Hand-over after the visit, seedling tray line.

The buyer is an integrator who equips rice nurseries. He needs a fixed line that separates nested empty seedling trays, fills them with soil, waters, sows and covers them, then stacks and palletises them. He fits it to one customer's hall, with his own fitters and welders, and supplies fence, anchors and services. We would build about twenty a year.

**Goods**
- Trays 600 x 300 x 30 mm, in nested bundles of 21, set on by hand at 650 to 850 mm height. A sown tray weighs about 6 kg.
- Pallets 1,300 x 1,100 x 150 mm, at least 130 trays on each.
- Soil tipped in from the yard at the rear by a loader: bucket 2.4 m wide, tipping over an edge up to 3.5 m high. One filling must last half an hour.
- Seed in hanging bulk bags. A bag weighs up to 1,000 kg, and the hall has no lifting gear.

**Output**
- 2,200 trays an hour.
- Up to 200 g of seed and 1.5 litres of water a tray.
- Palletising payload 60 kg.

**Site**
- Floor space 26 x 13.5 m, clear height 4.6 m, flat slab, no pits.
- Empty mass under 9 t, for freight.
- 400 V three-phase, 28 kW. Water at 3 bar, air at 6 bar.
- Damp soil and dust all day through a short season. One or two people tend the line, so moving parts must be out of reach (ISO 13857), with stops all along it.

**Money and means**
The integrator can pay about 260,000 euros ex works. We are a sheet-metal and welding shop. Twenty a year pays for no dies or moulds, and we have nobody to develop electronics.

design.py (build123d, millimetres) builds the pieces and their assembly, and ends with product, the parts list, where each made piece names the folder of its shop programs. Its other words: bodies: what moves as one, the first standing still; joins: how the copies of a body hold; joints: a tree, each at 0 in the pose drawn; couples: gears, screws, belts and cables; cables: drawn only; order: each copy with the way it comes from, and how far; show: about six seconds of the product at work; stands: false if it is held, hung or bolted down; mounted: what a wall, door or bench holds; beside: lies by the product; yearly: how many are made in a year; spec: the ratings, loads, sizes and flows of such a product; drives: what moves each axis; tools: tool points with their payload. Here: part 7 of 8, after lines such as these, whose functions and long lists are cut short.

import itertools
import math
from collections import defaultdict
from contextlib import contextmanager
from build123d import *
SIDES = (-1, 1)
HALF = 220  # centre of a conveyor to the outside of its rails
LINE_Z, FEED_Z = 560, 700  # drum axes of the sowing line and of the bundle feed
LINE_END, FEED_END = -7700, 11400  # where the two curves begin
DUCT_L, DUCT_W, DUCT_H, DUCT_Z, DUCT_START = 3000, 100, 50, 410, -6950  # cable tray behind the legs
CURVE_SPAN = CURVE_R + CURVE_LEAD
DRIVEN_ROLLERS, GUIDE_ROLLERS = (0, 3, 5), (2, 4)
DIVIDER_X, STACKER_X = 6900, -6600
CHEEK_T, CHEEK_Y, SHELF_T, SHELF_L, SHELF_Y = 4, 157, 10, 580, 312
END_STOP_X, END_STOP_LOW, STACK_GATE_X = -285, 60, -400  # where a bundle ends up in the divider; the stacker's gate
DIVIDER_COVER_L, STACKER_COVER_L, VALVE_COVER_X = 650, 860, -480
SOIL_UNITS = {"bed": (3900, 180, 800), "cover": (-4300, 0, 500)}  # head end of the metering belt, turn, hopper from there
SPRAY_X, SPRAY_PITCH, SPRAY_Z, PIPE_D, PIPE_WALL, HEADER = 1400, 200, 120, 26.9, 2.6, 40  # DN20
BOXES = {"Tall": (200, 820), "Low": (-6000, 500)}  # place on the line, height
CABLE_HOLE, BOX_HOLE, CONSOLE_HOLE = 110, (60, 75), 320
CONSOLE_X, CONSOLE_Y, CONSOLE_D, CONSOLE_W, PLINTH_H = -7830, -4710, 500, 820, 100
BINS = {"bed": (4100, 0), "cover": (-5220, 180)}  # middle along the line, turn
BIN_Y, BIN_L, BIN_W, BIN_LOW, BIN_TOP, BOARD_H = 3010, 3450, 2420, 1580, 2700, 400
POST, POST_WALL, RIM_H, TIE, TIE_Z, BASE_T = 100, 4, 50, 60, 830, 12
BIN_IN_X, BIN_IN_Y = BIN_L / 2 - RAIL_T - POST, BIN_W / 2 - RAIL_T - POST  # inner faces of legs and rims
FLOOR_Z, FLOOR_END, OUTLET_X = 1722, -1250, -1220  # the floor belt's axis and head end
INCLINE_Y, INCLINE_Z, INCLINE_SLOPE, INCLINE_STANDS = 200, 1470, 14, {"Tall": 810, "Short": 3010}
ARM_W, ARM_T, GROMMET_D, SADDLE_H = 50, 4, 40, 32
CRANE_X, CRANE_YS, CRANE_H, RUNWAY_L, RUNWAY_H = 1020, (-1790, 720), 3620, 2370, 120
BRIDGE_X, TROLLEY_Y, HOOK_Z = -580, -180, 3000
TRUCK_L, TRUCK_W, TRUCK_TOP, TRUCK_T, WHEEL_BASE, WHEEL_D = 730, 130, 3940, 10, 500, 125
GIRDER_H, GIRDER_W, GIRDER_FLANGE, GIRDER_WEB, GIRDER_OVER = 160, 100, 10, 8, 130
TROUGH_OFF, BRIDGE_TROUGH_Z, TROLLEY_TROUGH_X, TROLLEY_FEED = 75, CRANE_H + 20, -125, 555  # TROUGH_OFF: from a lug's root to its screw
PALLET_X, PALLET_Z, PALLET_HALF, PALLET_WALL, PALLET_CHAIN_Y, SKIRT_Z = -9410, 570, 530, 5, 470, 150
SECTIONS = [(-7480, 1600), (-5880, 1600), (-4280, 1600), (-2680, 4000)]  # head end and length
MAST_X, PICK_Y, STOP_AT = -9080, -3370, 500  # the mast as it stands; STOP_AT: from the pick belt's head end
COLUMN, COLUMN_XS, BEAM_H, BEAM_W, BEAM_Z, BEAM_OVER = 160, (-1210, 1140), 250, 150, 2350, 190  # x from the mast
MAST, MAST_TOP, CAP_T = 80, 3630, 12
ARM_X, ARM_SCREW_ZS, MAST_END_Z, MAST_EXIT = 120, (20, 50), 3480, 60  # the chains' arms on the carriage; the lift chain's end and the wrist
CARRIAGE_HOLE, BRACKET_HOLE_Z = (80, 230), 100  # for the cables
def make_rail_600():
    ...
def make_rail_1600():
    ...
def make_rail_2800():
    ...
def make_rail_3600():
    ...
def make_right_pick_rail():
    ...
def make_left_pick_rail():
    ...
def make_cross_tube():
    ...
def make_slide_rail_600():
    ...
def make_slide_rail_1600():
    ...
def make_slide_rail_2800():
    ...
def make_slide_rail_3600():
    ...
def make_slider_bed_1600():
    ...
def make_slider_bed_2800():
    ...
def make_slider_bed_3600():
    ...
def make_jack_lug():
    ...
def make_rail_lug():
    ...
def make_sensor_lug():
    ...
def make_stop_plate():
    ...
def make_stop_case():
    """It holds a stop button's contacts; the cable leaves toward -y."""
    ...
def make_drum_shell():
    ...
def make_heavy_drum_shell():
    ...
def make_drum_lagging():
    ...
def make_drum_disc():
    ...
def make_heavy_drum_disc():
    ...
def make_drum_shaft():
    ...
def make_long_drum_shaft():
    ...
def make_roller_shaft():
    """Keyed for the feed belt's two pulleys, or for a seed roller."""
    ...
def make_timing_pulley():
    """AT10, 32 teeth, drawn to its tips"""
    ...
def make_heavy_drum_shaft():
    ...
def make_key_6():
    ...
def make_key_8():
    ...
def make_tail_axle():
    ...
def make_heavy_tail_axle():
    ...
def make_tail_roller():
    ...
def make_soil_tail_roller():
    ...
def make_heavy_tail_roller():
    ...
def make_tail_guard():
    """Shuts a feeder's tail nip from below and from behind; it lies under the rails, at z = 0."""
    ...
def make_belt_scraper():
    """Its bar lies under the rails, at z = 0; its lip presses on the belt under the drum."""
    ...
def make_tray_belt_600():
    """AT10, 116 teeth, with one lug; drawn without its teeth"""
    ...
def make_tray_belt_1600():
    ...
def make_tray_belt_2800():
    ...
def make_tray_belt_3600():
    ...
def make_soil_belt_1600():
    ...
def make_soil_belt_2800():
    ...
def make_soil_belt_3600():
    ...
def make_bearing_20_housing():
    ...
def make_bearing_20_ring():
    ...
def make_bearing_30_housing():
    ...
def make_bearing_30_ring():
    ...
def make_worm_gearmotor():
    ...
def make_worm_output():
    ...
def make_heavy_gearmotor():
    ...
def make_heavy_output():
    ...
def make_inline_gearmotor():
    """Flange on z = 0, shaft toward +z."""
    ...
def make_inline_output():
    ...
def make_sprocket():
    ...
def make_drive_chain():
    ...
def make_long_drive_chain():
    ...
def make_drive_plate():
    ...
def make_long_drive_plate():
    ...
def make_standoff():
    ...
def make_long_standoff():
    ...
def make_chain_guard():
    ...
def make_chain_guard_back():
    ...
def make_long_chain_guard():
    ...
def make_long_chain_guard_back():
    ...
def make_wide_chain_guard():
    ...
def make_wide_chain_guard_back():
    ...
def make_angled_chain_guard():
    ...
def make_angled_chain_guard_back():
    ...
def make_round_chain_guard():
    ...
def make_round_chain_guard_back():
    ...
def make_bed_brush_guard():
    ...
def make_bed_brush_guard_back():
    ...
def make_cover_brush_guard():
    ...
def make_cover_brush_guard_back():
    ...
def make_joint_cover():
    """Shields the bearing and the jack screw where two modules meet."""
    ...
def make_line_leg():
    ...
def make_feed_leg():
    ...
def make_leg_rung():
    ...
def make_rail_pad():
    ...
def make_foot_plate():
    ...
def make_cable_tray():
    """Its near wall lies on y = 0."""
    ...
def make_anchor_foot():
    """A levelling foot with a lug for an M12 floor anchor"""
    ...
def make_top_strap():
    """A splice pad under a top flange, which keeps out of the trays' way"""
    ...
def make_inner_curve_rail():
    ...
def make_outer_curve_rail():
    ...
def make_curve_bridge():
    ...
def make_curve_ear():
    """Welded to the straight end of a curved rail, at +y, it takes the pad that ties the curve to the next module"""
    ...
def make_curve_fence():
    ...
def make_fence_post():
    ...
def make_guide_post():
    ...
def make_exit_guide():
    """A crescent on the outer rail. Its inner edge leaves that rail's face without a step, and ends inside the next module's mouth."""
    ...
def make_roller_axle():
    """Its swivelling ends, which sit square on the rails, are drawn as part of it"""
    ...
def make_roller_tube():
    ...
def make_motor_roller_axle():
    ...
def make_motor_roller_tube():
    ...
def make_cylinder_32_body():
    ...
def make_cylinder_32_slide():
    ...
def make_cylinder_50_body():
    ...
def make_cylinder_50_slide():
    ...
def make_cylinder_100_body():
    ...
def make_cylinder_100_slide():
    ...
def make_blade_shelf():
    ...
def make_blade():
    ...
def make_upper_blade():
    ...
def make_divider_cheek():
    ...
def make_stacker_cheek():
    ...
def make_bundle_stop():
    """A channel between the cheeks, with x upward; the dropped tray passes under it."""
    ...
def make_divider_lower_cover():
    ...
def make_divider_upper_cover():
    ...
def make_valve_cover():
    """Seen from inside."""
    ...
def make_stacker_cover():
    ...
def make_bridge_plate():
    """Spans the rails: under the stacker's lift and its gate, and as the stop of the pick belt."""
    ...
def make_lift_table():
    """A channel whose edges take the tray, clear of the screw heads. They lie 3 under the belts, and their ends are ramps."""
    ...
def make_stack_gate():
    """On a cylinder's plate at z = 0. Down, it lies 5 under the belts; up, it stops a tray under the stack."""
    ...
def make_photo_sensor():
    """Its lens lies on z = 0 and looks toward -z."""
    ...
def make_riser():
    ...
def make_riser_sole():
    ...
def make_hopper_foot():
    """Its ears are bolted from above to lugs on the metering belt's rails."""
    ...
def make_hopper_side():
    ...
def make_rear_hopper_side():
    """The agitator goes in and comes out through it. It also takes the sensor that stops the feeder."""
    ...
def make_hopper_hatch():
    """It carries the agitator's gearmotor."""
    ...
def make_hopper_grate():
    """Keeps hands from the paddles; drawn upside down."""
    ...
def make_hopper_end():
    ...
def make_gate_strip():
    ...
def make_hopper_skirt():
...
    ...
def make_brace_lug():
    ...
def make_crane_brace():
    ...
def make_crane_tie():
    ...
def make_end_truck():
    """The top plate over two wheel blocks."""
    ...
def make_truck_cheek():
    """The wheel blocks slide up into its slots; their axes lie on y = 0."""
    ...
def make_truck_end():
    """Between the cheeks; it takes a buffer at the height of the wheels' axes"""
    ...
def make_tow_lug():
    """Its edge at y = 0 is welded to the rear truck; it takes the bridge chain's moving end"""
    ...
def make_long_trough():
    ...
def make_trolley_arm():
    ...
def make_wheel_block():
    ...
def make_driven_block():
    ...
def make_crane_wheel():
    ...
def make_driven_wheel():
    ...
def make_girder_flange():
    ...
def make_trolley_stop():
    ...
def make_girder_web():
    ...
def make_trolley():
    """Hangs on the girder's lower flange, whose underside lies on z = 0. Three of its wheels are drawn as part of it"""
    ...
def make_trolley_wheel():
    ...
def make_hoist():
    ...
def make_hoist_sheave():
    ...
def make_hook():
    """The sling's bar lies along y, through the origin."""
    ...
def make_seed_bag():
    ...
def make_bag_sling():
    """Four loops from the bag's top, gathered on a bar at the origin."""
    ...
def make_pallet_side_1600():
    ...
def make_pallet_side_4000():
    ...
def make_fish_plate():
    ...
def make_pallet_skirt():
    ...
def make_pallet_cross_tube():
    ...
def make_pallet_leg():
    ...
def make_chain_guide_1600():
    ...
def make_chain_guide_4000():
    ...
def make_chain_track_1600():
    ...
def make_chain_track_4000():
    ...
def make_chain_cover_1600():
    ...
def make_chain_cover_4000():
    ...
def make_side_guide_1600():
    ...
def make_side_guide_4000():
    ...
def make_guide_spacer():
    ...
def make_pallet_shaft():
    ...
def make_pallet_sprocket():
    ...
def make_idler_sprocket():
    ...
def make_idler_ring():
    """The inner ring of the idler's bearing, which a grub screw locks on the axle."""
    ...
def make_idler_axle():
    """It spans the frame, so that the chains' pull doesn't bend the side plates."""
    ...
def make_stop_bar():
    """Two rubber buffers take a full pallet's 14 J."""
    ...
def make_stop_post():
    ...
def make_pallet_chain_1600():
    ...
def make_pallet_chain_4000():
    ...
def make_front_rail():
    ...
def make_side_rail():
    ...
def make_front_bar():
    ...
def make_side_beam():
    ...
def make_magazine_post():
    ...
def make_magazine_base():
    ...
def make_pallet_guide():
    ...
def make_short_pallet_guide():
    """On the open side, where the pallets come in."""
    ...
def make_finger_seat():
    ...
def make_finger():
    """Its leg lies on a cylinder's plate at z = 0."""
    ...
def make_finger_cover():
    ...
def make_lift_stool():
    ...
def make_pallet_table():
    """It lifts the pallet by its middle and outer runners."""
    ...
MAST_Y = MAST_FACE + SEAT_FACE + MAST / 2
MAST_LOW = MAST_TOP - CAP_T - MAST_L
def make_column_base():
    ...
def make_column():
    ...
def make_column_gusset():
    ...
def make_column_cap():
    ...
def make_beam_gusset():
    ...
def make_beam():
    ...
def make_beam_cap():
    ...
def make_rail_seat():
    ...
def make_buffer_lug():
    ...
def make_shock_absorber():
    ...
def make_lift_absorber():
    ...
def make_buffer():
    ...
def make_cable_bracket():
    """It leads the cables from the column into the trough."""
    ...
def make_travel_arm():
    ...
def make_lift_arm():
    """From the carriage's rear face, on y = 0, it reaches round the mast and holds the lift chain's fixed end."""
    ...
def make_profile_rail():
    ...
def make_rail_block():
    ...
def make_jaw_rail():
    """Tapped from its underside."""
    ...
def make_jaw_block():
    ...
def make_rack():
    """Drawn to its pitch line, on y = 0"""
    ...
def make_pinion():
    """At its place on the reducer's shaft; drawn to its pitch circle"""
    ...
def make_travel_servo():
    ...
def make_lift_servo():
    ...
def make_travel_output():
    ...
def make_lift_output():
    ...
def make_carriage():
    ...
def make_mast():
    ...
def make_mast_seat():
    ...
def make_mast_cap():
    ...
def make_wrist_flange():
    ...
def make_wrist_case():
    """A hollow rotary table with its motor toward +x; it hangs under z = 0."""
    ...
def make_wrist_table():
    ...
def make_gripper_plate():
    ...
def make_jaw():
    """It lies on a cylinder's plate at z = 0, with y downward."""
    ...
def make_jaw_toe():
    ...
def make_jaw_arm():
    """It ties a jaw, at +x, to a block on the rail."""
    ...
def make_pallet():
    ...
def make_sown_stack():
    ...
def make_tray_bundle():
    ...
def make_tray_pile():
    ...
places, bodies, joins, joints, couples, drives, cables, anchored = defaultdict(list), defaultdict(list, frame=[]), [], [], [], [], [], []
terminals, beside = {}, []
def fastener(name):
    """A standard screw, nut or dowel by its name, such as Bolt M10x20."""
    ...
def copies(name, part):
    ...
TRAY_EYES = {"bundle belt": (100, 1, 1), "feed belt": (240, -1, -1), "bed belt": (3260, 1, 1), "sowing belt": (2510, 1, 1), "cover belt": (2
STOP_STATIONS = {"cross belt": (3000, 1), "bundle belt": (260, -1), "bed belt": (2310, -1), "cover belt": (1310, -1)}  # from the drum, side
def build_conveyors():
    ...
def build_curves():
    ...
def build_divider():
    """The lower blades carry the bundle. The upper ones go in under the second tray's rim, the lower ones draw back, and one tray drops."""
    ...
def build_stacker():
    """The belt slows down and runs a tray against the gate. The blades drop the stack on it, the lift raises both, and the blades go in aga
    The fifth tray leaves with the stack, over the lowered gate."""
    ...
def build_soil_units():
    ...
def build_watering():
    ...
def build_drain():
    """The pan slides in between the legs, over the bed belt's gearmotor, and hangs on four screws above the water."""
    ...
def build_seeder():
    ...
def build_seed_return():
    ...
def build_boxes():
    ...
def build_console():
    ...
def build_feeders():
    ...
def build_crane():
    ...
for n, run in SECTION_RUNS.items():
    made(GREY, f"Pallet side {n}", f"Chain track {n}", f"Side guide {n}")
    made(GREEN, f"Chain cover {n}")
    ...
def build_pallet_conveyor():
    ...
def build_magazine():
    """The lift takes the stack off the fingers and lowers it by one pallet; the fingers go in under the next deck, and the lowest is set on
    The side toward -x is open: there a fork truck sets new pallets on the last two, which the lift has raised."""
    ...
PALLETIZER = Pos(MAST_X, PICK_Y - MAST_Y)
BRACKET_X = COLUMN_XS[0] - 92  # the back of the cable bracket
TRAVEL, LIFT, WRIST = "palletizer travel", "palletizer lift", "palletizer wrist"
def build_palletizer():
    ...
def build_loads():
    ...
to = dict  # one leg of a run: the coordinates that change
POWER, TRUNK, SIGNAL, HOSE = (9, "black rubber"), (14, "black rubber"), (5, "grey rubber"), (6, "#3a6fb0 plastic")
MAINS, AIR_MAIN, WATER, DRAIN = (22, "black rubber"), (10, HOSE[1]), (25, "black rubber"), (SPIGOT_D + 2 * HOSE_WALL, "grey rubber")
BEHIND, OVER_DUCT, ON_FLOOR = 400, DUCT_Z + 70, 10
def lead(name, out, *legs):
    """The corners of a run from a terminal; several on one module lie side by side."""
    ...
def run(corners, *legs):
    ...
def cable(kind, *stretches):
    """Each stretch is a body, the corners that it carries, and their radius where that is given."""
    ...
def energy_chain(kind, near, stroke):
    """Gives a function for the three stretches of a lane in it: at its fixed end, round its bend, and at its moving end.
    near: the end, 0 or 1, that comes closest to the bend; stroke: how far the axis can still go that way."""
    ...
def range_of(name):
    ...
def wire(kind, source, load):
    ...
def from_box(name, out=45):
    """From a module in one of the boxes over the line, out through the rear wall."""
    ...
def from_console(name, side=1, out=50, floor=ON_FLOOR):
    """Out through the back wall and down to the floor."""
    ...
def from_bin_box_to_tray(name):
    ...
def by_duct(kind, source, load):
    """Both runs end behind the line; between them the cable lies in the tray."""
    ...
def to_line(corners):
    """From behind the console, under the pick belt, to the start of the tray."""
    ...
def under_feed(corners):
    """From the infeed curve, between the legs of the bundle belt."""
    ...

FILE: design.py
def line_cables():
    tall = ["bundle belt", "feed belt", "divider belt", "catch-up belt", "bed belt", "bed metering belt", "bed agitator", "bed brush", "seed roller 1",
            "seed roller 2", "seed return belt", "cross belt"]
    for k, name in enumerate(tall):
        load = lead(name, 170, *[to(z=150)] * (name == "seed return belt"))
        by_duct(POWER, from_box(f"tall box A{k // 4 + 1}"), under_feed(load) if name == "cross belt" else load)
    for k, name in enumerate(["sowing belt", "cover belt", "cover metering belt", "cover agitator", "cover brush"]):
        by_duct(POWER, from_box(f"low box A{k // 4 + 1}"), lead(name, 170, *[to(y=BEHIND), to(x=SOIL_UNITS["cover"][0])] * (name == "cover metering belt")))
    by_duct(POWER, from_box("low box A2"), lead("stacker belt", 170, to(y=BEHIND), to(x=DUCT_START + 20)))
    for k in DRIVEN_ROLLERS:
        by_duct(SIGNAL, from_box("tall box B2"), under_feed(lead(f"infeed curve roller {k + 1}", 60)))
        wire(SIGNAL, from_console("console C2"), lead(f"outfeed curve roller {k + 1}", 60, to(z=ON_FLOOR), to(x=LINE_END - CURVE_SPAN + 100), to(y=CONSOLE_Y + CONSOLE_HOLE + 60)))
    by_duct(SIGNAL, from_box("tall box B2"), lead("water valve", 60, to(x=SPRAY_X - 280)))
    wire(WATER, lead("water", 180, to(y=BEHIND + 160), to(z=WATER[0] / 2 + 1), to(y=BEHIND + 500)), [])
    cable(DRAIN, ("frame", lead("drain", terminals["drain"].position.Z - DRAIN[0] / 2 - 1, to(y=BEHIND + 50)), 3.5 * DRAIN[0]))
    for name, source in (("bed", "tall box B2"), ("cover", "low box A3")):
        by_duct(SIGNAL, from_box(source), lead(name + " level", 60))
    x = DIVIDER_X + VALVE_COVER_X
    for s, side in zip(SIDES, ("front", "rear")):
        for blade_name in ("lower", "upper"):
            load = lead(f"{side} {blade_name} blade", DIVIDER_COVER_L / 2 - 75, to(z=LINE_Z + 135), to(y=s * (CHEEK_Y + 40)), to(x=x + 60))
            wire(HOSE, lead("divider valves", 130, to(x=x + 60), to(z=LINE_Z + 135 + 25 * s)) if s > 0 else lead("divider valves", 175), load)
        by_duct(SIGNAL, from_box("tall box B2"), lead(f"divider {side} eye", 18, to(x=DIVIDER_X - 305), to(z=LINE_Z + 110), to(x=x + 100)))
        way_in = [to(z=LINE_Z + 150), to(y=s * (CHEEK_Y + 40)), to(x=STACKER_X - 490), to(y=s * (HALF + 50)), to(z=DUCT_Z + 45), to(y=BEHIND + 50), to(x=DUCT_START + 20)]
        by_duct(HOSE, from_box("low box A3"), lead(f"{side} stacker blade", 300, *way_in))
        by_duct(SIGNAL, from_box("low box A3"), lead(f"stacker {side} eye", 30, to(z=LINE_Z + 200), to(x=STACKER_X - 350), *way_in))
    by_duct(HOSE, from_box("low box A3"), lead("stacker lift", 35, to(x=STACKER_X + 130), to(z=DUCT_Z + 45)))
    by_duct(HOSE, from_box("low box A3"), lead("stacker gate", 35, to(x=STACKER_X + STACK_GATE_X + 130), to(z=DUCT_Z + 45)))
    by_duct(SIGNAL, from_box("tall box B2"), lead("divider empty eye", 70))
    for name, (_, side, _) in TRAY_EYES.items():
        by_duct(SIGNAL, from_box("low box A3" if name == "cover belt" else "tall box B2"), lead(name + " eye", 40, *[to(z=DUCT_Z + 45)] * (side < 0)))
    for name in STOP_STATIONS:
        load = lead(name + " stop", 70)
        load = under_feed(load) if name == "cross belt" else run(load, to(x=min(load[-1].X, 8000)))
        by_duct(SIGNAL, from_box("low box A1" if name == "cover belt" else "tall box B2"), load)
    for kind, source in ((SIGNAL, from_box("tall box B2")), (AIR_MAIN, to_line(from_console("console C3")))):
        by_duct(kind, source, lead("divider valves", 200))


def feeder_cables():
    for k, (name, (x, turn)) in enumerate(BINS.items()):
        outlet, s = x + OUTLET_X * (-1 if turn else 1), -1 if turn else 1
        for n, unit in enumerate(("incline", "floor belt")):
            side = outlet - HALF - 40 - 15 * n  # beside the inclined belt's tall stand
            stand_y = INCLINE_Y + stand_top("Tall").position.X
            if n:  # along the bin's rim and down its leg
                load = lead(f"{name} {unit}", 220, to(z=BIN_LOW - 40), to(y=BIN_Y - BIN_IN_Y + 15), to(x=x - s * (BIN_IN_X - 15)), to(z=ON_FLOOR + BASE_T),
                            to(y=stand_y + 300), to(x=side))
            else:
                load = lead(f"{name} {unit}", 200, to(y=stand_y), to(x=side), to(z=ON_FLOOR))
            by_duct(POWER, from_bin_box_to_tray(f"bin box A{k + 2}"), run(load, to(y=BEHIND + 100), to(z=OVER_DUCT)))
        stop = lead(name + " incline stop", 70, to(y=stand_y), to(z=ON_FLOOR), to(y=BEHIND + 100), to(z=OVER_DUCT))
        by_duct(SIGNAL, from_bin_box_to_tray("bin box A2"), stop)
    for kind, name, source in ((TRUNK, "bin box A1", "console B1"), (SIGNAL, "bin box A2", "console B2"), (SIGNAL, "bin box A3", "console C1")):
        by_duct(kind, to_line(from_console(source)), from_bin_box_to_tray(name))


def crane_cables():
    """One feed rises on the rear left post, and an energy chain behind the runway takes it to the bridge's panel. A second chain leads from there to the hoist."""
    bridge, trolley = "crane bridge", "crane trolley"
    y, over, under = CRANE_YS[1] + POST / 2 + SADDLE_H / 2, TRUCK_TOP + GIRDER_H + 6, TRUCK_TOP - 45
    (_, (start,)), bend, (_, end) = energy_chain("Bridge", 1, range_of(bridge)[1])(0)
    fixed = run(from_box("tall box B1"), to(z=OVER_DUCT), to(y=BEHIND + 100), to(z=ON_FLOOR + BASE_T), to(x=-CRANE_X - 200), to(y=y + 160), to(z=400), to(x=-CRANE_X), to(y=y),
                to(z=CRANE_H - 150), to(y=start.Y), to(z=start.Z))
    feed = lead("bridge panel", 60, to(z=over + 30), to(y=start.Y), to(x=BRIDGE_X - 100), to(z=end[0].Z))
    cable(POWER, ("frame", fixed), bend, (bridge, feed[::-1]))
    cable(POWER, (bridge, lead("bridge panel", 60, to(z=over), to(x=BRIDGE_X)) + lead("bridge motor 1", 80, to(z=over), to(x=BRIDGE_X))[::-1]))
    source = lead("bridge panel", 60, to(z=under))
    cable(POWER, (bridge, run(source, to(x=BRIDGE_X + 80), to(y=terminals["bridge motor 2"].position.Y - 80)) + lead("bridge motor 2", 80)[::-1]))
    for k in (1, 2):
        source = lead("bridge panel", 60, to(z=under - 25))
        cable(SIGNAL, (bridge, source + lead(f"bridge limit {k}", under - 25 - terminals[f"bridge limit {k}"].position.Z, to(y=source[-1].Y))[::-1]))
    lane = energy_chain("Trolley", 1, range_of(trolley)[1])
    for s, kind in zip(SIDES, (POWER, SIGNAL)):
        (_, (start,)), bend, (_, end) = lane(10 * s)
        source = lead("bridge panel", 60, to(z=over), to(x=BRIDGE_X - 25 - 7 * s), to(y=start.Y - 520 + 10 * s), to(x=start.X), to(z=start.Z))
        load = lead("hoist", 40, to(z=TRUCK_TOP - 115 + 7 * s), to(x=BRIDGE_X + TROLLEY_TROUGH_X - 85), to(y=end[0].Y - 130 - 7 * s), to(z=end[0].Z), to(x=end[0].X))
        cable(kind, (bridge, source), bend, (trolley, load[::-1]))


def pallet_cables():
    def along(k, floor=ON_FLOOR):
        return [to(x=PALLET_X - PALLET_HALF - 12 - 5 * k), to(z=floor), to(y=CONSOLE_Y + 150 + 10 * k)]

    def behind_console(name, k, floor=ON_FLOOR):
        return run(from_console(name, floor=floor), to(y=CONSOLE_Y + 150 + 10 * k))

    for k in range(len(SECTIONS)):
        wire(POWER, behind_console(f"console A{k // 3 + 1}", k), lead(f"pallet chains {k + 1}", 220, to(z=100), *along(k)))
        wire(SIGNAL, behind_console("console C2", k, 2 * ON_FLOOR), lead(f"pallet chains {k + 1} eye", 40, to(z=100), *along(k, 2 * ON_FLOOR)))
    wire(POWER, from_console("console A2"), lead("pick belt", 170, to(y=CONSOLE_Y + CONSOLE_HOLE + 60), to(z=ON_FLOOR)))
    wire(SIGNAL, from_console("console C2"), lead("pick eye", 180, to(x=LINE_END - CURVE_SPAN + HALF + 25), to(y=CONSOLE_Y + CONSOLE_HOLE + 60), to(z=ON_FLOOR)))
    for k in range(4):
        wire(HOSE, behind_console("console C3", k + 5), lead(f"pallet finger {k + 1}", 60 + 10 * k, to(z=100), *along(k + 5)))
    wire(HOSE, behind_console("console C3", 9), lead("pallet lift", 200, to(z=100), *along(9)))

def palletizer_cables():
    """Under the pallet conveyor, up the left column and through its bracket. One energy chain leads to the carriage, a second to the top of the mast; from there they go down inside it."""
    def at(*xyz):
        return (PALLETIZER * Pos(*xyz)).position

    travel_lane, lift_lane = energy_chain("Travel", 1, range_of(TRAVEL)[1]), energy_chain("Lift", 0, range_of(LIFT)[1])
    runs = [(kind, name) for name in (TRAVEL, LIFT, WRIST) for kind in (SIGNAL, POWER)] + [(HOSE, "right jaw"), (HOSE, "left jaw")]
    for k, (kind, name) in enumerate(runs):
        off, ring = 8 * k - 28, Vector(11, 0).rotate(Axis.Z, 45 * k)
        foot, hole = at(COLUMN_XS[0] + off, (COLUMN - BEAM_W + SADDLE_H) / 2 + 2, 0), at(BRACKET_X, ring.X - BEAM_W / 2, BEAM_Z + BEAM_H / 2 + BRACKET_HOLE_Z + ring.Y)
        (_, (start,)), bend, (_, end) = travel_lane(off)
        source = from_console("console C3" if kind == HOSE else "console A3")
        fixed = run(source, to(y=CONSOLE_Y + 60 + off), to(x=foot.X - 320), to(y=foot.Y), to(z=330 - off), to(x=foot.X), to(z=hole.Z), to(x=hole.X - 70), to(y=hole.Y),
                    to(x=hole.X + 150), to(y=start.Y, z=start.Z))
        carriage = run(end, to(x=MAST_X + CARRIAGE_HOLE[0] - 20), to(z=BEAM_Z + CARRIAGE_HOLE[1] + off))
        if name == LIFT:
            stretches = [(TRAVEL, run(end, to(x=MAST_X), to(z=terminals[name].position.Z + 110)) + lead(name, 110)[::-1])]
        elif name == TRAVEL:
            stretches = [(TRAVEL, carriage + lead(name, carriage[-1].Z - terminals[name].position.Z, to(x=carriage[-1].X))[::-1])]
        else:
            (_, (start,)), loop_low, (_, end) = lift_lane(12 * k - 66)
            down = at(0, MAST_Y, 0) + Vector(9, 0).rotate(Axis.Z, 90 * k)
            mast_top = run(end, to(z=MAST_TOP + 50), to(x=down.X, y=down.Y))
            stretches = [(TRAVEL, run(carriage, to(y=start.Y + 70), to(z=start.Z + 130), to(x=start.X, y=start.Y))), loop_low]
            if name == WRIST:
                stretches += [(LIFT, mast_top + lead(name, MAST_LOW + MAST_EXIT - terminals[name].position.Z, to(x=MAST_X + 100, y=down.Y), to(x=down.X))[::-1])]
            else:
                stretches += [(LIFT, run(mast_top, to(z=MAST_LOW + 600))), (WRIST, lead(name, 40, to(x=down.X), to(y=down.Y))[::-1])]
        cable(kind, ("frame", fixed), bend, *stretches)


def cabinet_cables():
    def link(kind, source, load, x):
        wire(kind, lead(source, 45, to(x=x)), lead(load, 45, to(x=x)))

    wire(MAINS, from_console("isolator", -1, 60, ON_FLOOR + 2), [Vector(CONSOLE_X - CONSOLE_D / 2 - 80, CONSOLE_Y - CONSOLE_W, ON_FLOOR + 2)])  # the hall's supply
    wire(AIR_MAIN, lead("dump valve", 80, to(x=CONSOLE_X - CONSOLE_D / 2 - 130), to(z=ON_FLOOR), to(y=CONSOLE_Y - CONSOLE_W)), [])  # the hall's air
    for kind, source in ((AIR_MAIN, "console C3"), (SIGNAL, "console B2")):
        inside = from_console(source, -1)[:-2]
        wire(kind, inside, lead("dump valve", 150, to(y=inside[-1].Y), to(z=inside[-1].Z)))
    bend = 3 * MAINS[0]
    cable(MAINS, ("frame", lead("console B2", bend + 5) + lead("console B1", bend + 5)[::-1], bend))
    feed = lead("console B2", bend + 5, to(x=terminals["isolator load"].position.X))
    cable(MAINS, ("frame", run(lead("isolator load", bend), to(z=feed[-1].Z)) + feed[::-1], bend))
    for kind, source, loads in (
        (POWER, "B3", ["isolator"]), (POWER, "B1", ["console A1", "console A2", "console A3"]),
        (SIGNAL, "B3", ["console C1", "console C2", "console B2"]), (SIGNAL, "B2", ["console stop", "console A3", "console C2"]), (SIGNAL, "A2", ["console A1", "console A3"]),
        (SIGNAL, "C1", ["console screen", "console lamp", "console C2", "console C3", "console A1"]),
        (SIGNAL, "C2", ["console front fan", "console rear fan"]),
    ):
        for load in loads:
            link(kind, "console " + source, load, CONSOLE_X + 20 + 8 * (len(cables) % 12))
    for kind, source, loads in ((POWER, "B1", ["A1", "A2", "A3"]), (SIGNAL, "B2", ["screen", "stop", "fan", "A1", "A2", "A3", "button 3"])):
        for load in loads:
            link(kind, "tall box " + source, "tall box " + load, BOXES["Tall"][0] + 40 + 8 * (len(cables) % 10))
    for k in (1, 2):
        wire(SIGNAL, lead(f"tall box button {k}", 40), lead(f"tall box button {k + 1}", 40))
    link(POWER, "low box A1", "low box A2", BOXES["Low"][0] + 40)
    for k, load in enumerate(("stop", "fan", "A2", "A3")):
        link(SIGNAL, "low box A1", "low box " + load, BOXES["Low"][0] + 60 + 8 * k)
    for kind, source, load in ((POWER, "A1", "A2"), (POWER, "A1", "A3"), (SIGNAL, "A2", "A3")):
        wire(kind, lead("bin box " + source, 60), lead("bin box " + load, 60))
    wire(SIGNAL, lead("bin box fan", 25, to(z=TIE_Z + 50)), lead("bin box A3", 85))
    wire(SIGNAL, lead("bin box stop", 40, to(x=BINS["bed"][0] + 15), to(z=TIE_Z + 40)), lead("bin box A2", 60))
    for kind, source, load in ((TRUNK, "B1", "tall box B1"), (TRUNK, "B1", "low box A1"), (SIGNAL, "B2", "tall box B2"), (SIGNAL, "B2", "low box A1"),
                               (SIGNAL, "C1", "tall box B2"), (SIGNAL, "C1", "low box A3"), (POWER, "B3", "tall box B2"), (AIR_MAIN, "C3", "low box A3")):
        by_duct(kind, to_line(from_console("console " + source)), from_box(load))


def build_cables():
    for some in (line_cables, feeder_cables, crane_cables, pallet_cables, palletizer_cables, cabinet_cables):
        some()


build_conveyors()
build_seed_return()
build_seeder()
build_boxes()
build_drain()
build_divider()
build_soil_units()
build_watering()
build_stacker()
build_curves()
build_feeders()
build_crane()
build_pallet_conveyor()
build_magazine()
build_palletizer()
build_console()
build_loads()
build_cables()


def pair(name, to_place):
    return {f"{side} {name}": to_place for side in ("front", "rear")}


def at_work(beat, moves, seconds=0.8):
    endless = {j["name"] for j in joints if j["type"] == "hinge" and "range" not in j and j["on"] == "frame"}
    return {"move": {**{d["joint"]: round(d["speed"] * seconds * beat) for d in drives if d["joint"] in endless}, **moves}, "seconds": seconds}


if __name__ == "__main__":
    assembly = Compound(children=[
        *copies("Rail 3600", make_rail_3600()),  # Rail 3600
        *copies("Cross tube", make_cross_tube()),  # Cross tube
        *copies("Slide rail 3600", make_slide_rail_3600()),  # Slide rail 3600
        *copies("Jack lug", make_jack_lug()),  # Jack lug
        *copies("Stop plate", make_stop_plate()),  # Stop plate
        *copies("Leg rung", make_leg_rung()),  # Leg rung
        *copies("Feed leg", make_feed_leg()),  # Feed leg
        *copies("Rail pad", make_rail_pad()),  # Rail pad
        *copies("Foot plate", make_foot_plate()),  # Foot plate
        *copies("Anchor foot", make_anchor_foot()),  # Anchor foot
        *copies("Screw M10x16", fastener("Screw M10x16")),  # Screw M10x16
        *copies("Tail axle", make_tail_axle()),  # Tail axle
        *copies("Tail roller", make_tail_roller()),  # Tail roller
        *copies("Bolt M10x100", fastener("Bolt M10x100")),  # Bolt M10x100
        *copies("Nut M10", fastener("Nut M10")),  # Nut M10
        *copies("Drum shaft", make_drum_shaft()),  # Drum shaft
        *copies("Drum disc", make_drum_disc()),  # Drum disc
        *copies("Drum shell", make_drum_shell()),  # Drum shell
        *copies("Drive plate", make_drive_plate()),  # Drive plate
        *copies("Chain guard back", make_chain_guard_back()),  # Chain guard back
        *copies("Inline gearmotor", make_inline_gearmotor()),  # Inline gearmotor
        *copies("Inline output", make_inline_output()),  # Inline output
        *copies("Screw M8x20", fastener("Screw M8x20")),  # Screw M8x20
        *copies("Bearing 20 housing", make_bearing_20_housing()),  # Bearing 20 housing
        *copies("Bearing 20 ring", make_bearing_20_ring()),  # Bearing 20 ring
        *copies("Set screw M6x6", fastener("Set screw M6x6")),  # Set screw M6x6
        *copies("Bolt M10x35", fastener("Bolt M10x35")),  # Bolt M10x35
        *copies("Key 6", make_key_6()),  # Key 6
        *copies("Sprocket", make_sprocket()),  # Sprocket
        *copies("Set screw M6x10", fastener("Set screw M6x10")),  # Set screw M6x10
        *copies("Drive chain", make_drive_chain()),  # Drive chain
        *copies("Standoff", make_standoff()),  # Standoff
        *copies("Chain guard", make_chain_guard()),  # Chain guard
        *copies("Screw M6x12", fastener("Screw M6x12")),  # Screw M6x12
        *copies("Bolt M10x25", fastener("Bolt M10x25")),  # Bolt M10x25
        *copies("Tray belt 3600", make_tray_belt_3600()),  # Tray belt 3600
        *copies("Stop case", make_stop_case()),  # Stop case
        *copies("Screw M4x10", fastener("Screw M4x10")),  # Screw M4x10
        *copies("Stop button", make_stop_button()),  # Stop button
        *copies("Green sensor lug", make_sensor_lug()),  # Green sensor lug
        *copies("Long chain guard back", make_long_chain_guard_back()),  # Long chain guard back
        *copies("Long chain guard", make_long_chain_guard()),  # Long chain guard
        *copies("Photo sensor", make_photo_sensor()),  # Photo sensor
        *copies("Rail 1600", make_rail_1600()),  # Rail 1600
        *copies("Slide rail 1600", make_slide_rail_1600()),  # Slide rail 1600
        *copies("Line leg", make_line_leg()),  # Line leg
        *copies("Tray belt 1600", make_tray_belt_1600()),  # Tray belt 1600
        *copies("Rail 600", make_rail_600()),  # Rail 600
        *copies("Slide rail 600", make_slide_rail_600()),  # Slide rail 600
        *copies("Roller shaft", make_roller_shaft()),  # Roller shaft
        *copies("Key 8", make_key_8()),  # Key 8
        *copies("Timing pulley", make_timing_pulley()),  # Timing pulley
        *copies("Worm gearmotor", make_worm_gearmotor()),  # Worm gearmotor
        *copies("Worm output", make_worm_output()),  # Worm output
        *copies("Tray belt 600", make_tray_belt_600()),  # Tray belt 600
        *copies("Long drum shaft", make_long_drum_shaft()),  # Long drum shaft
        *copies("Angled chain guard back", make_angled_chain_guard_back()),  # Angled chain guard back
        *copies("Angled chain guard", make_angled_chain_guard()),  # Angled chain guard
        *copies("Rail 2800", make_rail_2800()),  # Rail 2800
        *copies("Slide rail 2800", make_slide_rail_2800()),  # Slide rail 2800
        *copies("Wide chain guard back", make_wide_chain_guard_back()),  # Wide chain guard back
        *copies("Wide chain guard", make_wide_chain_guard()),  # Wide chain guard
        *copies("Tray belt 2800", make_tray_belt_2800()),  # Tray belt 2800
        *copies("Right pick rail", make_right_pick_rail()),  # Right pick rail
        *copies("Left pick rail", make_left_pick_rail()),  # Left pick rail
        *copies("Bolt M10x16", fastener("Bolt M10x16")),  # Bolt M10x16
        *copies("Top strap", make_top_strap()),  # Top strap
        *copies("Green rail pad", make_rail_pad()),  # Green rail pad
        *copies("Joint cover", make_joint_cover()),  # Joint cover
        *copies("Cable tray", make_cable_tray()),  # Cable tray
        *copies("Screw M6x10", fastener("Screw M6x10")),  # Screw M6x10
        *copies("Dark rail 1600", make_rail_1600()),  # Dark rail 1600
        *copies("Dark cross tube", make_cross_tube()),  # Dark cross tube
        *copies("Slider bed 1600", make_slider_bed_1600()),  # Slider bed 1600
        *copies("Dark jack lug", make_jack_lug()),  # Dark jack lug
        *copies("Hanger", make_hanger()),  # Hanger
        *copies("Dark rail pad", make_rail_pad()),  # Dark rail pad
        *copies("Soil tail roller", make_soil_tail_roller()),  # Soil tail roller
        *copies("Soil belt 1600", make_soil_belt_1600()),  # Soil belt 1600
        *copies("Seeder cheek", make_seeder_cheek()),  # Seeder cheek
        *copies("Seed roller", make_seed_roller()),  # Seed roller
        *copies("Heat set insert", make_heat_set_insert()),  # Heat set insert
        *copies("Seeder guard", make_seeder_guard()),  # Seeder guard
        *copies("Screw M5x10", fastener("Screw M5x10")),  # Screw M5x10
        *copies("Seed hopper side", make_seed_hopper_side()),  # Seed hopper side
        *copies("Outer seed slope", make_outer_seed_slope()),  # Outer seed slope
        *copies("Inner seed slope", make_inner_seed_slope()),  # Inner seed slope
        *copies("Seed hopper tie", make_seed_hopper_tie()),  # Seed hopper tie
        *copies("Seed hopper foot", make_seed_hopper_foot()),  # Seed hopper foot
        *copies("Strip brush", make_strip_brush()),  # Strip brush
        *copies("Screw M4x8", fastener("Screw M4x8")),  # Screw M4x8
        *copies("Seed grate", make_seed_grate()),  # Seed grate
        *copies("Tall box wall", make_tall_box_wall()),  # Tall box wall
        *copies("Mounting plate", make_mounting_plate()),  # Mounting plate
        *copies("Box sill", make_box_sill()),  # Box sill
        *copies("Box lid", make_box_lid()),  # Box lid
        *copies("Box riser", make_box_riser()),  # Box riser
        *copies("Box sole", make_box_sole()),  # Box sole
        *copies("Cable entry", make_cable_entry()),  # Cable entry
        *copies("Touch screen", make_touch_screen()),  # Touch screen
        *copies("Push button", make_push_button()),  # Push button
        *copies("Button block", make_button_block()),  # Button block
        *copies("Inverter", switchgear("Inverter")),  # Inverter
        *copies("Breaker block", switchgear("Breaker block")),  # Breaker block
        *copies("Field module", switchgear("Field module")),  # Field module
        *copies("Contact block", make_contact_block()),  # Contact block
        *copies("Filter fan", make_filter_fan()),  # Filter fan
        *copies("Outlet filter", make_outlet_filter()),  # Outlet filter
        *copies("Tall box door", make_tall_box_door()),  # Tall box door
        *copies("Tall box gasket", make_tall_box_gasket()),  # Tall box gasket
        *copies("Low box wall", make_low_box_wall()),  # Low box wall
        *copies("Valve island", switchgear("Valve island")),  # Valve island
        *copies("Low box door", make_low_box_door()),  # Low box door
        *copies("Low box gasket", make_low_box_gasket()),  # Low box gasket
        *copies("Drain pan", make_drain_pan()),  # Drain pan
        *copies("Shallow drain end", make_shallow_drain_end()),  # Shallow drain end
        *copies("Drain end", make_drain_end()),  # Drain end
        *copies("Drain spigot", make_drain_spigot()),  # Drain spigot
        *copies("Drain hanger", make_drain_hanger()),  # Drain hanger
        *copies("Drain hose", make_drain_hose()),  # Drain hose
        *copies("Hose clip", make_hose_clip()),  # Hose clip
        *copies("Divider cheek", make_divider_cheek()),  # Divider cheek
        *copies("Blade shelf", make_blade_shelf()),  # Blade shelf
        *copies("Bundle stop", make_bundle_stop()),  # Bundle stop
        *copies("Cylinder 32 body", make_cylinder_32_body()),  # Cylinder 32 body
        *copies("Cylinder 32 slide", make_cylinder_32_slide()),  # Cylinder 32 slide
        *copies("Blade", make_blade()),  # Blade
        *copies("Dowel 5x10", fastener("Dowel 5x10")),  # Dowel 5x10
        *copies("Screw M6x50", fastener("Screw M6x50")),  # Screw M6x50
        *copies("Upper blade", make_upper_blade()),  # Upper blade
        *copies("Divider lower cover", make_divider_lower_cover()),  # Divider lower cover
        *copies("Long standoff", make_long_standoff()),  # Long standoff
        *copies("Divider upper cover", make_divider_upper_cover()),  # Divider upper cover
        *copies("Valve cover", make_valve_cover()),  # Valve cover
        *copies("Rail lug", make_rail_lug()),  # Rail lug
        *copies("Riser", make_riser()),  # Riser
        *copies("Riser sole", make_riser_sole()),  # Riser sole
        *copies("Rear hopper side", make_rear_hopper_side()),  # Rear hopper side
        *copies("Hopper end", make_hopper_end()),  # Hopper end
        *copies("Hopper skirt", make_hopper_skirt()),  # Hopper skirt
        *copies("Gate strip", make_gate_strip()),  # Gate strip
        *copies("Hopper side", make_hopper_side()),  # Hopper side
        *copies("Hopper foot", make_hopper_foot()),  # Hopper foot
        *copies("Paddle", make_paddle()),  # Paddle
        *copies("Hopper hatch", make_hopper_hatch()),  # Hopper hatch
        *copies("Hopper grate", make_hopper_grate()),  # Hopper grate
        *copies("Gate", make_gate()),  # Gate
        *copies("Bolt M10x60", fastener("Bolt M10x60")),  # Bolt M10x60
        *copies("Bed brush", make_bed_brush()),  # Bed brush
        *copies("Brush stand", make_brush_stand()),  # Brush stand
        *copies("Long drive plate", make_long_drive_plate()),  # Long drive plate
        *copies("Bed brush guard back", make_bed_brush_guard_back()),  # Bed brush guard back
        *copies("Long drive chain", make_long_drive_chain()),  # Long drive chain
        *copies("Bed brush guard", make_bed_brush_guard()),  # Bed brush guard
        *copies("Round chain guard back", make_round_chain_guard_back()),  # Round chain guard back
        *copies("Round chain guard", make_round_chain_guard()),  # Round chain guard
        *copies("Hopper collar", make_hopper_collar()),  # Hopper collar
        *copies("Cover brush", make_cover_brush()),  # Cover brush
        *copies("Cover brush guard back", make_cover_brush_guard_back()),  # Cover brush guard back
        *copies("Cover brush guard", make_cover_brush_guard()),  # Cover brush guard
        *copies("Dust hood", make_dust_hood()),  # Dust hood
        *copies("Header", make_header()),  # Header
        *copies("Header cap", make_header_cap()),  # Header cap
        *copies("Spray pipe", make_spray_pipe()),  # Spray pipe
        *copies("Spray stand", make_spray_stand()),  # Spray stand
        *copies("Pipe cap", make_pipe_cap()),  # Pipe cap
        *copies("Pipe nipple", make_pipe_nipple()),  # Pipe nipple
        *copies("Splash plate", make_splash_plate()),  # Splash plate
        *copies("Water valve", make_water_valve()),  # Water valve
        *copies("Bridge plate", make_bridge_plate()),  # Bridge plate
        *copies("Cylinder 50 body", make_cylinder_50_body()),  # Cylinder 50 body
        *copies("Cylinder 50 slide", make_cylinder_50_slide()),  # Cylinder 50 slide
        *copies("Lift table", make_lift_table()),  # Lift table
        *copies("Screw M8x25", fastener("Screw M8x25")),  # Screw M8x25
        *copies("Stack gate", make_stack_gate()),  # Stack gate
        *copies("Stacker cheek", make_stacker_cheek()),  # Stacker cheek
        *copies("Stacker cover", make_stacker_cover()),  # Stacker cover
        *copies("Inner curve rail", make_inner_curve_rail()),  # Inner curve rail
        *copies("Curve bridge", make_curve_bridge()),  # Curve bridge
        *copies("Outer curve rail", make_outer_curve_rail()),  # Outer curve rail
        *copies("Curve ear", make_curve_ear()),  # Curve ear
        *copies("Motor roller axle", make_motor_roller_axle()),  # Motor roller axle
        *copies("Motor roller tube", make_motor_roller_tube()),  # Motor roller tube
        *copies("Roller axle", make_roller_axle()),  # Roller axle
        *copies("Roller tube", make_roller_tube()),  # Roller tube
        *copies("Exit guide", make_exit_guide()),  # Exit guide
        *copies("Guide post", make_guide_post()),  # Guide post
        *copies("Curve fence", make_curve_fence()),  # Curve fence
        *copies("Fence post", make_fence_post()),  # Fence post
        *copies("Dark rail 3600", make_rail_3600()),  # Dark rail 3600
        *copies("Slider bed 3600", make_slider_bed_3600()),  # Slider bed 3600
        *copies("Dark stop plate", make_stop_plate()),  # Dark stop plate
        *copies("Chute side", make_chute_side()),  # Chute side
        *copies("Chute front", make_chute_front()),  # Chute front
        *copies("Chute rear", make_chute_rear()),  # Chute rear
        *copies("Incline skirt", make_incline_skirt()),  # Incline skirt
        *copies("Skirt stay", make_skirt_stay()),  # Skirt stay
        *copies("Dark leg rung", make_leg_rung()),  # Dark leg rung
        *copies("Tall incline leg", make_tall_incline_leg()),  # Tall incline leg
        *copies("Dark foot plate", make_foot_plate()),  # Dark foot plate
        *copies("Short incline leg", make_short_incline_leg()),  # Short incline leg
        *copies("Belt arch", make_belt_arch()),  # Belt arch
        *copies("Arch front", make_arch_front()),  # Arch front
        *copies("Head hood", make_head_hood()),  # Head hood
        *copies("Pale rail pad", make_rail_pad()),  # Pale rail pad
        *copies("Heavy tail axle", make_heavy_tail_axle()),  # Heavy tail axle
        *copies("Heavy tail roller", make_heavy_tail_roller()),  # Heavy tail roller
        *copies("Heavy drum shaft", make_heavy_drum_shaft()),  # Heavy drum shaft
        *copies("Heavy drum disc", make_heavy_drum_disc()),  # Heavy drum disc
        *copies("Heavy drum shell", make_heavy_drum_shell()),  # Heavy drum shell
        *copies("Drum lagging", make_drum_lagging()),  # Drum lagging
        *copies("Heavy gearmotor", make_heavy_gearmotor()),  # Heavy gearmotor
        *copies("Heavy output", make_heavy_output()),  # Heavy output
        *copies("Bearing 30 housing", make_bearing_30_housing()),  # Bearing 30 housing
        *copies("Bearing 30 ring", make_bearing_30_ring()),  # Bearing 30 ring
        *copies("Bolt M10x30", fastener("Bolt M10x30")),  # Bolt M10x30
        *copies("Soil belt 3600", make_soil_belt_3600()),  # Soil belt 3600
        *copies("Belt scraper", make_belt_scraper()),  # Belt scraper
        *copies("Tail guard", make_tail_guard()),  # Tail guard
        *copies("Bin leg", make_bin_leg()),  # Bin leg
        *copies("Long rim", make_long_rim()),  # Long rim
        *copies("Bin base", make_bin_base()),  # Bin base
        *copies("Short rim", make_short_rim()),  # Short rim
        *copies("Bin rib", make_bin_rib()),  # Bin rib
        *copies("Side slope", make_side_slope()),  # Side slope
        *copies("Bin stay", make_bin_stay()),  # Bin stay
        *copies("Outlet slope", make_outlet_slope()),  # Outlet slope
        *copies("Rear slope", make_rear_slope()),  # Rear slope
        *copies("Bin ridge", make_bin_ridge()),  # Bin ridge
        *copies("Short wall", make_short_wall()),  # Short wall
        *copies("Long wall", make_long_wall()),  # Long wall
        *copies("Short board", make_short_board()),  # Short board
        *copies("Board hinge", make_board_hinge()),  # Board hinge
        *copies("Long board", make_long_board()),  # Long board
        *copies("Ladder stile", make_ladder_stile()),  # Ladder stile
        *copies("Ladder rung", make_ladder_rung()),  # Ladder rung
        *copies("Ladder bracket", make_ladder_bracket()),  # Ladder bracket
        *copies("Slot skirt", make_slot_skirt()),  # Slot skirt
        *copies("Skirt clamp", make_skirt_clamp()),  # Skirt clamp
        *copies("Screw M6x16", fastener("Screw M6x16")),  # Screw M6x16
        *copies("Dark rail 2800", make_rail_2800()),  # Dark rail 2800
        *copies("Slider bed 2800", make_slider_bed_2800()),  # Slider bed 2800
        *copies("Soil belt 2800", make_soil_belt_2800()),  # Soil belt 2800
        *copies("Bin tie", make_bin_tie()),  # Bin tie
        *copies("Bin strut", make_bin_strut()),  # Bin strut
        *copies("Bin box", make_bin_box()),  # Bin box
        *copies("Bin box end", make_bin_box_end()),  # Bin box end
        *copies("Pale mounting plate", make_mounting_plate()),  # Pale mounting plate
        *copies("Small cable entry", make_small_cable_entry()),  # Small cable entry
        *copies("Heavy inverter", switchgear("Heavy inverter")),  # Heavy inverter
        *copies("Bin box door", make_bin_box_door()),  # Bin box door
        *copies("Bin box gasket", make_bin_box_gasket()),  # Bin box gasket
        *copies("Runway", make_runway()),  # Runway
        *copies("Crane track", make_crane_track()),  # Crane track
        *copies("Brace lug", make_brace_lug()),  # Brace lug
        *copies("Runway stop", make_runway_stop()),  # Runway stop
        *copies("Post head", make_post_head()),  # Post head
        *copies("Crane post", make_crane_post()),  # Crane post
        *copies("Crane base", make_crane_base()),  # Crane base
        *copies("Crane gusset", make_crane_gusset()),  # Crane gusset
        *copies("Crane brace", make_crane_brace()),  # Crane brace
        *copies("Limit vane", make_limit_vane()),  # Limit vane
        *copies("Cable saddle", make_cable_saddle()),  # Cable saddle
        *copies("Trough lug", make_trough_lug()),  # Trough lug
        *copies("Trough", make_trough()),  # Trough
        *copies("Screw M8x12", fastener("Screw M8x12")),  # Screw M8x12
        *copies("Crane chain end", chain_end()),  # Crane chain end
        *copies("Crane tie", make_crane_tie()),  # Crane tie
        *copies("Girder flange", make_girder_flange()),  # Girder flange
        *copies("Girder web", make_girder_web()),  # Girder web
        *copies("Trolley", make_trolley()),  # Trolley
        *copies("Trolley wheel", make_trolley_wheel()),  # Trolley wheel
        *copies("Hoist", make_hoist()),  # Hoist
        *copies("Hoist sheave", make_hoist_sheave()),  # Hoist sheave
        *copies("Trolley stop", make_trolley_stop()),  # Trolley stop
        *copies("Bolt M10x20", fastener("Bolt M10x20")),  # Bolt M10x20
        *copies("End truck", make_end_truck()),  # End truck
        *copies("Truck cheek", make_truck_cheek()),  # Truck cheek
        *copies("Truck end", make_truck_end()),  # Truck end
        *copies("Buffer", make_buffer()),  # Buffer
        *copies("Wheel block", make_wheel_block()),  # Wheel block
        *copies("Crane wheel", make_crane_wheel()),  # Crane wheel
        *copies("Driven block", make_driven_block()),  # Driven block
        *copies("Driven wheel", make_driven_wheel()),  # Driven wheel
        *copies("Tow lug", make_tow_lug()),  # Tow lug
        *copies("Sensor lug", make_sensor_lug()),  # Sensor lug
        *copies("Limit switch", make_limit_switch()),  # Limit switch
        *copies("Bridge panel", make_bridge_panel()),  # Bridge panel
        *copies("Screw M5x16", fastener("Screw M5x16")),  # Screw M5x16
        *copies("Long trough", make_long_trough()),  # Long trough
        *copies("Trolley arm", make_trolley_arm()),  # Trolley arm
        *copies("Hook", make_hook()),  # Hook
        *copies("Bag sling", make_bag_sling()),  # Bag sling
        *copies("Seed bag", make_seed_bag()),  # Seed bag
        *copies("Pallet side 1600", make_pallet_side_1600()),  # Pallet side 1600
        *copies("Pallet cross tube", make_pallet_cross_tube()),  # Pallet cross tube
        *copies("Pallet skirt", make_pallet_skirt()),  # Pallet skirt
        *copies("Chain track 1600", make_chain_track_1600()),  # Chain track 1600
        *copies("Guide spacer", make_guide_spacer()),  # Guide spacer
        *copies("Side guide 1600", make_side_guide_1600()),  # Side guide 1600
        *copies("Pallet leg", make_pallet_leg()),  # Pallet leg
        *copies("Stop post", make_stop_post()),  # Stop post
        *copies("Stop bar", make_stop_bar()),  # Stop bar
        *copies("Chain guide 1600", make_chain_guide_1600()),  # Chain guide 1600
        *copies("Chain cover 1600", make_chain_cover_1600()),  # Chain cover 1600
        *copies("Pallet shaft", make_pallet_shaft()),  # Pallet shaft
        *copies("Pallet sprocket", make_pallet_sprocket()),  # Pallet sprocket
        *copies("Idler axle", make_idler_axle()),  # Idler axle
        *copies("Idler ring", make_idler_ring()),  # Idler ring
        *copies("Idler sprocket", make_idler_sprocket()),  # Idler sprocket
        *copies("Bolt M16x30", fastener("Bolt M16x30")),  # Bolt M16x30
        *copies("Pallet chain 1600", make_pallet_chain_1600()),  # Pallet chain 1600
        *copies("Pallet side 4000", make_pallet_side_4000()),  # Pallet side 4000
        *copies("Chain track 4000", make_chain_track_4000()),  # Chain track 4000
        *copies("Side guide 4000", make_side_guide_4000()),  # Side guide 4000
        *copies("Lift stool", make_lift_stool()),  # Lift stool
        *copies("Chain guide 4000", make_chain_guide_4000()),  # Chain guide 4000
        *copies("Chain cover 4000", make_chain_cover_4000()),  # Chain cover 4000
        *copies("Pallet chain 4000", make_pallet_chain_4000()),  # Pallet chain 4000
        *copies("Fish plate", make_fish_plate()),  # Fish plate
        *copies("Cylinder 100 body", make_cylinder_100_body()),  # Cylinder 100 body
        *copies("Cylinder 100 slide", make_cylinder_100_slide()),  # Cylinder 100 slide
        *copies("Pallet table", make_pallet_table()),  # Pallet table
        *copies("Sunk screw M6x20", fastener("Sunk screw M6x20")),  # Sunk screw M6x20
        *copies("Front bar", make_front_bar()),  # Front bar
        *copies("Side beam", make_side_beam()),  # Side beam
        *copies("Magazine post", make_magazine_post()),  # Magazine post
        *copies("Side rail", make_side_rail()),  # Side rail

        *copies("Magazine base", make_magazine_base()),  # Magazine base
        *copies("Front rail", make_front_rail()),  # Front rail
        *copies("Finger seat", make_finger_seat()),  # Finger seat
        *copies("Pallet guide", make_pallet_guide()),  # Pallet guide
        *copies("Short pallet guide", make_short_pallet_guide()),  # Short pallet guide
        *copies("Finger", make_finger()),  # Finger
        *copies("Screw M6x65", fastener("Screw M6x65")),  # Screw M6x65
        *copies("Finger cover", make_finger_cover()),  # Finger cover
        *copies("Pallet", make_pallet()),  # Pallet
        *copies("Beam", make_beam()),  # Beam
        *copies("Rail seat", make_rail_seat()),  # Rail seat
        *copies("Beam cap", make_beam_cap()),  # Beam cap
        *copies("Column cap", make_column_cap()),  # Column cap
        *copies("Beam gusset", make_beam_gusset()),  # Beam gusset
        *copies("Column", make_column()),  # Column
        *copies("Column base", make_column_base()),  # Column base
        *copies("Column gusset", make_column_gusset()),  # Column gusset
        *copies("Pale cable saddle", make_cable_saddle()),  # Pale cable saddle
        *copies("Buffer lug", make_buffer_lug()),  # Buffer lug
        *copies("Shock absorber", make_shock_absorber()),  # Shock absorber
        *copies("Lift absorber", make_lift_absorber()),  # Lift absorber
        *copies("Palletizer chain end", chain_end()),  # Palletizer chain end
        *copies("Cable bracket", make_cable_bracket()),  # Cable bracket
        *copies("Grommet", make_grommet()),  # Grommet
        *copies("Profile rail", make_profile_rail()),  # Profile rail
        *copies("Rail block", make_rail_block()),  # Rail block
        *copies("Rack", make_rack()),  # Rack
        *copies("Screw M8x30", fastener("Screw M8x30")),  # Screw M8x30
        *copies("Carriage", make_carriage()),  # Carriage
        *copies("Travel servo", make_travel_servo()),  # Travel servo
        *copies("Travel output", make_travel_output()),  # Travel output
        *copies("Screw M8x35", fastener("Screw M8x35")),  # Screw M8x35
        *copies("Pinion", make_pinion()),  # Pinion
        *copies("Lift servo", make_lift_servo()),  # Lift servo
        *copies("Lift output", make_lift_output()),  # Lift output
        *copies("Mast", make_mast()),  # Mast
        *copies("Mast seat", make_mast_seat()),  # Mast seat
        *copies("Mast cap", make_mast_cap()),  # Mast cap
        *copies("Wrist flange", make_wrist_flange()),  # Wrist flange
        *copies("Wrist case", make_wrist_case()),  # Wrist case
        *copies("Wrist table", make_wrist_table()),  # Wrist table
        *copies("Dowel 6x20", fastener("Dowel 6x20")),  # Dowel 6x20
        *copies("Travel arm", make_travel_arm()),  # Travel arm
        *copies("Lift arm", make_lift_arm()),  # Lift arm
        *copies("Gripper plate", make_gripper_plate()),  # Gripper plate
        *copies("Jaw rail", make_jaw_rail()),  # Jaw rail
        *copies("Jaw block", make_jaw_block()),  # Jaw block
        *copies("Jaw", make_jaw()),  # Jaw
        *copies("Jaw toe", make_jaw_toe()),  # Jaw toe
        *copies("Jaw arm", make_jaw_arm()),  # Jaw arm
        *copies("Screw M4x12", fastener("Screw M4x12")),  # Screw M4x12
        *copies("Plinth", make_plinth()),  # Plinth
        *copies("Plinth lug", make_plinth_lug()),  # Plinth lug
        *copies("Console floor", make_console_floor()),  # Console floor
        *copies("Console back", make_console_back()),  # Console back
        *copies("Console front", make_console_front()),  # Console front
        *copies("Console desk", make_console_desk()),  # Console desk
        *copies("Console side", make_console_side()),  # Console side
        *copies("Dump valve", switchgear("Dump valve")),  # Dump valve
        *copies("Signal lamp", make_signal_lamp()),  # Signal lamp
        *copies("Lamp socket", make_lamp_socket()),  # Lamp socket
        *copies("Isolator handle", make_isolator_handle()),  # Isolator handle
        *copies("Isolator block", make_isolator_block()),  # Isolator block
        *copies("Servo drive", switchgear("Servo drive")),  # Servo drive
        *copies("Contactor block", switchgear("Contactor block")),  # Contactor block
        *copies("Power supply", switchgear("Power supply")),  # Power supply
        *copies("Controller", switchgear("Controller")),  # Controller
        *copies("Console door", make_console_door()),  # Console door
        *copies("Console gasket", make_console_gasket()),  # Console gasket
        *copies("Tray bundle", make_tray_bundle()),  # Tray bundle
        *copies("Sown stack", make_sown_stack()),  # Sown stack
        *copies("Tray pile", make_tray_pile()),  # Tray pile
    ])

product = {
    "name": "Rice seedling tray sowing line",
    "yearly": 20,
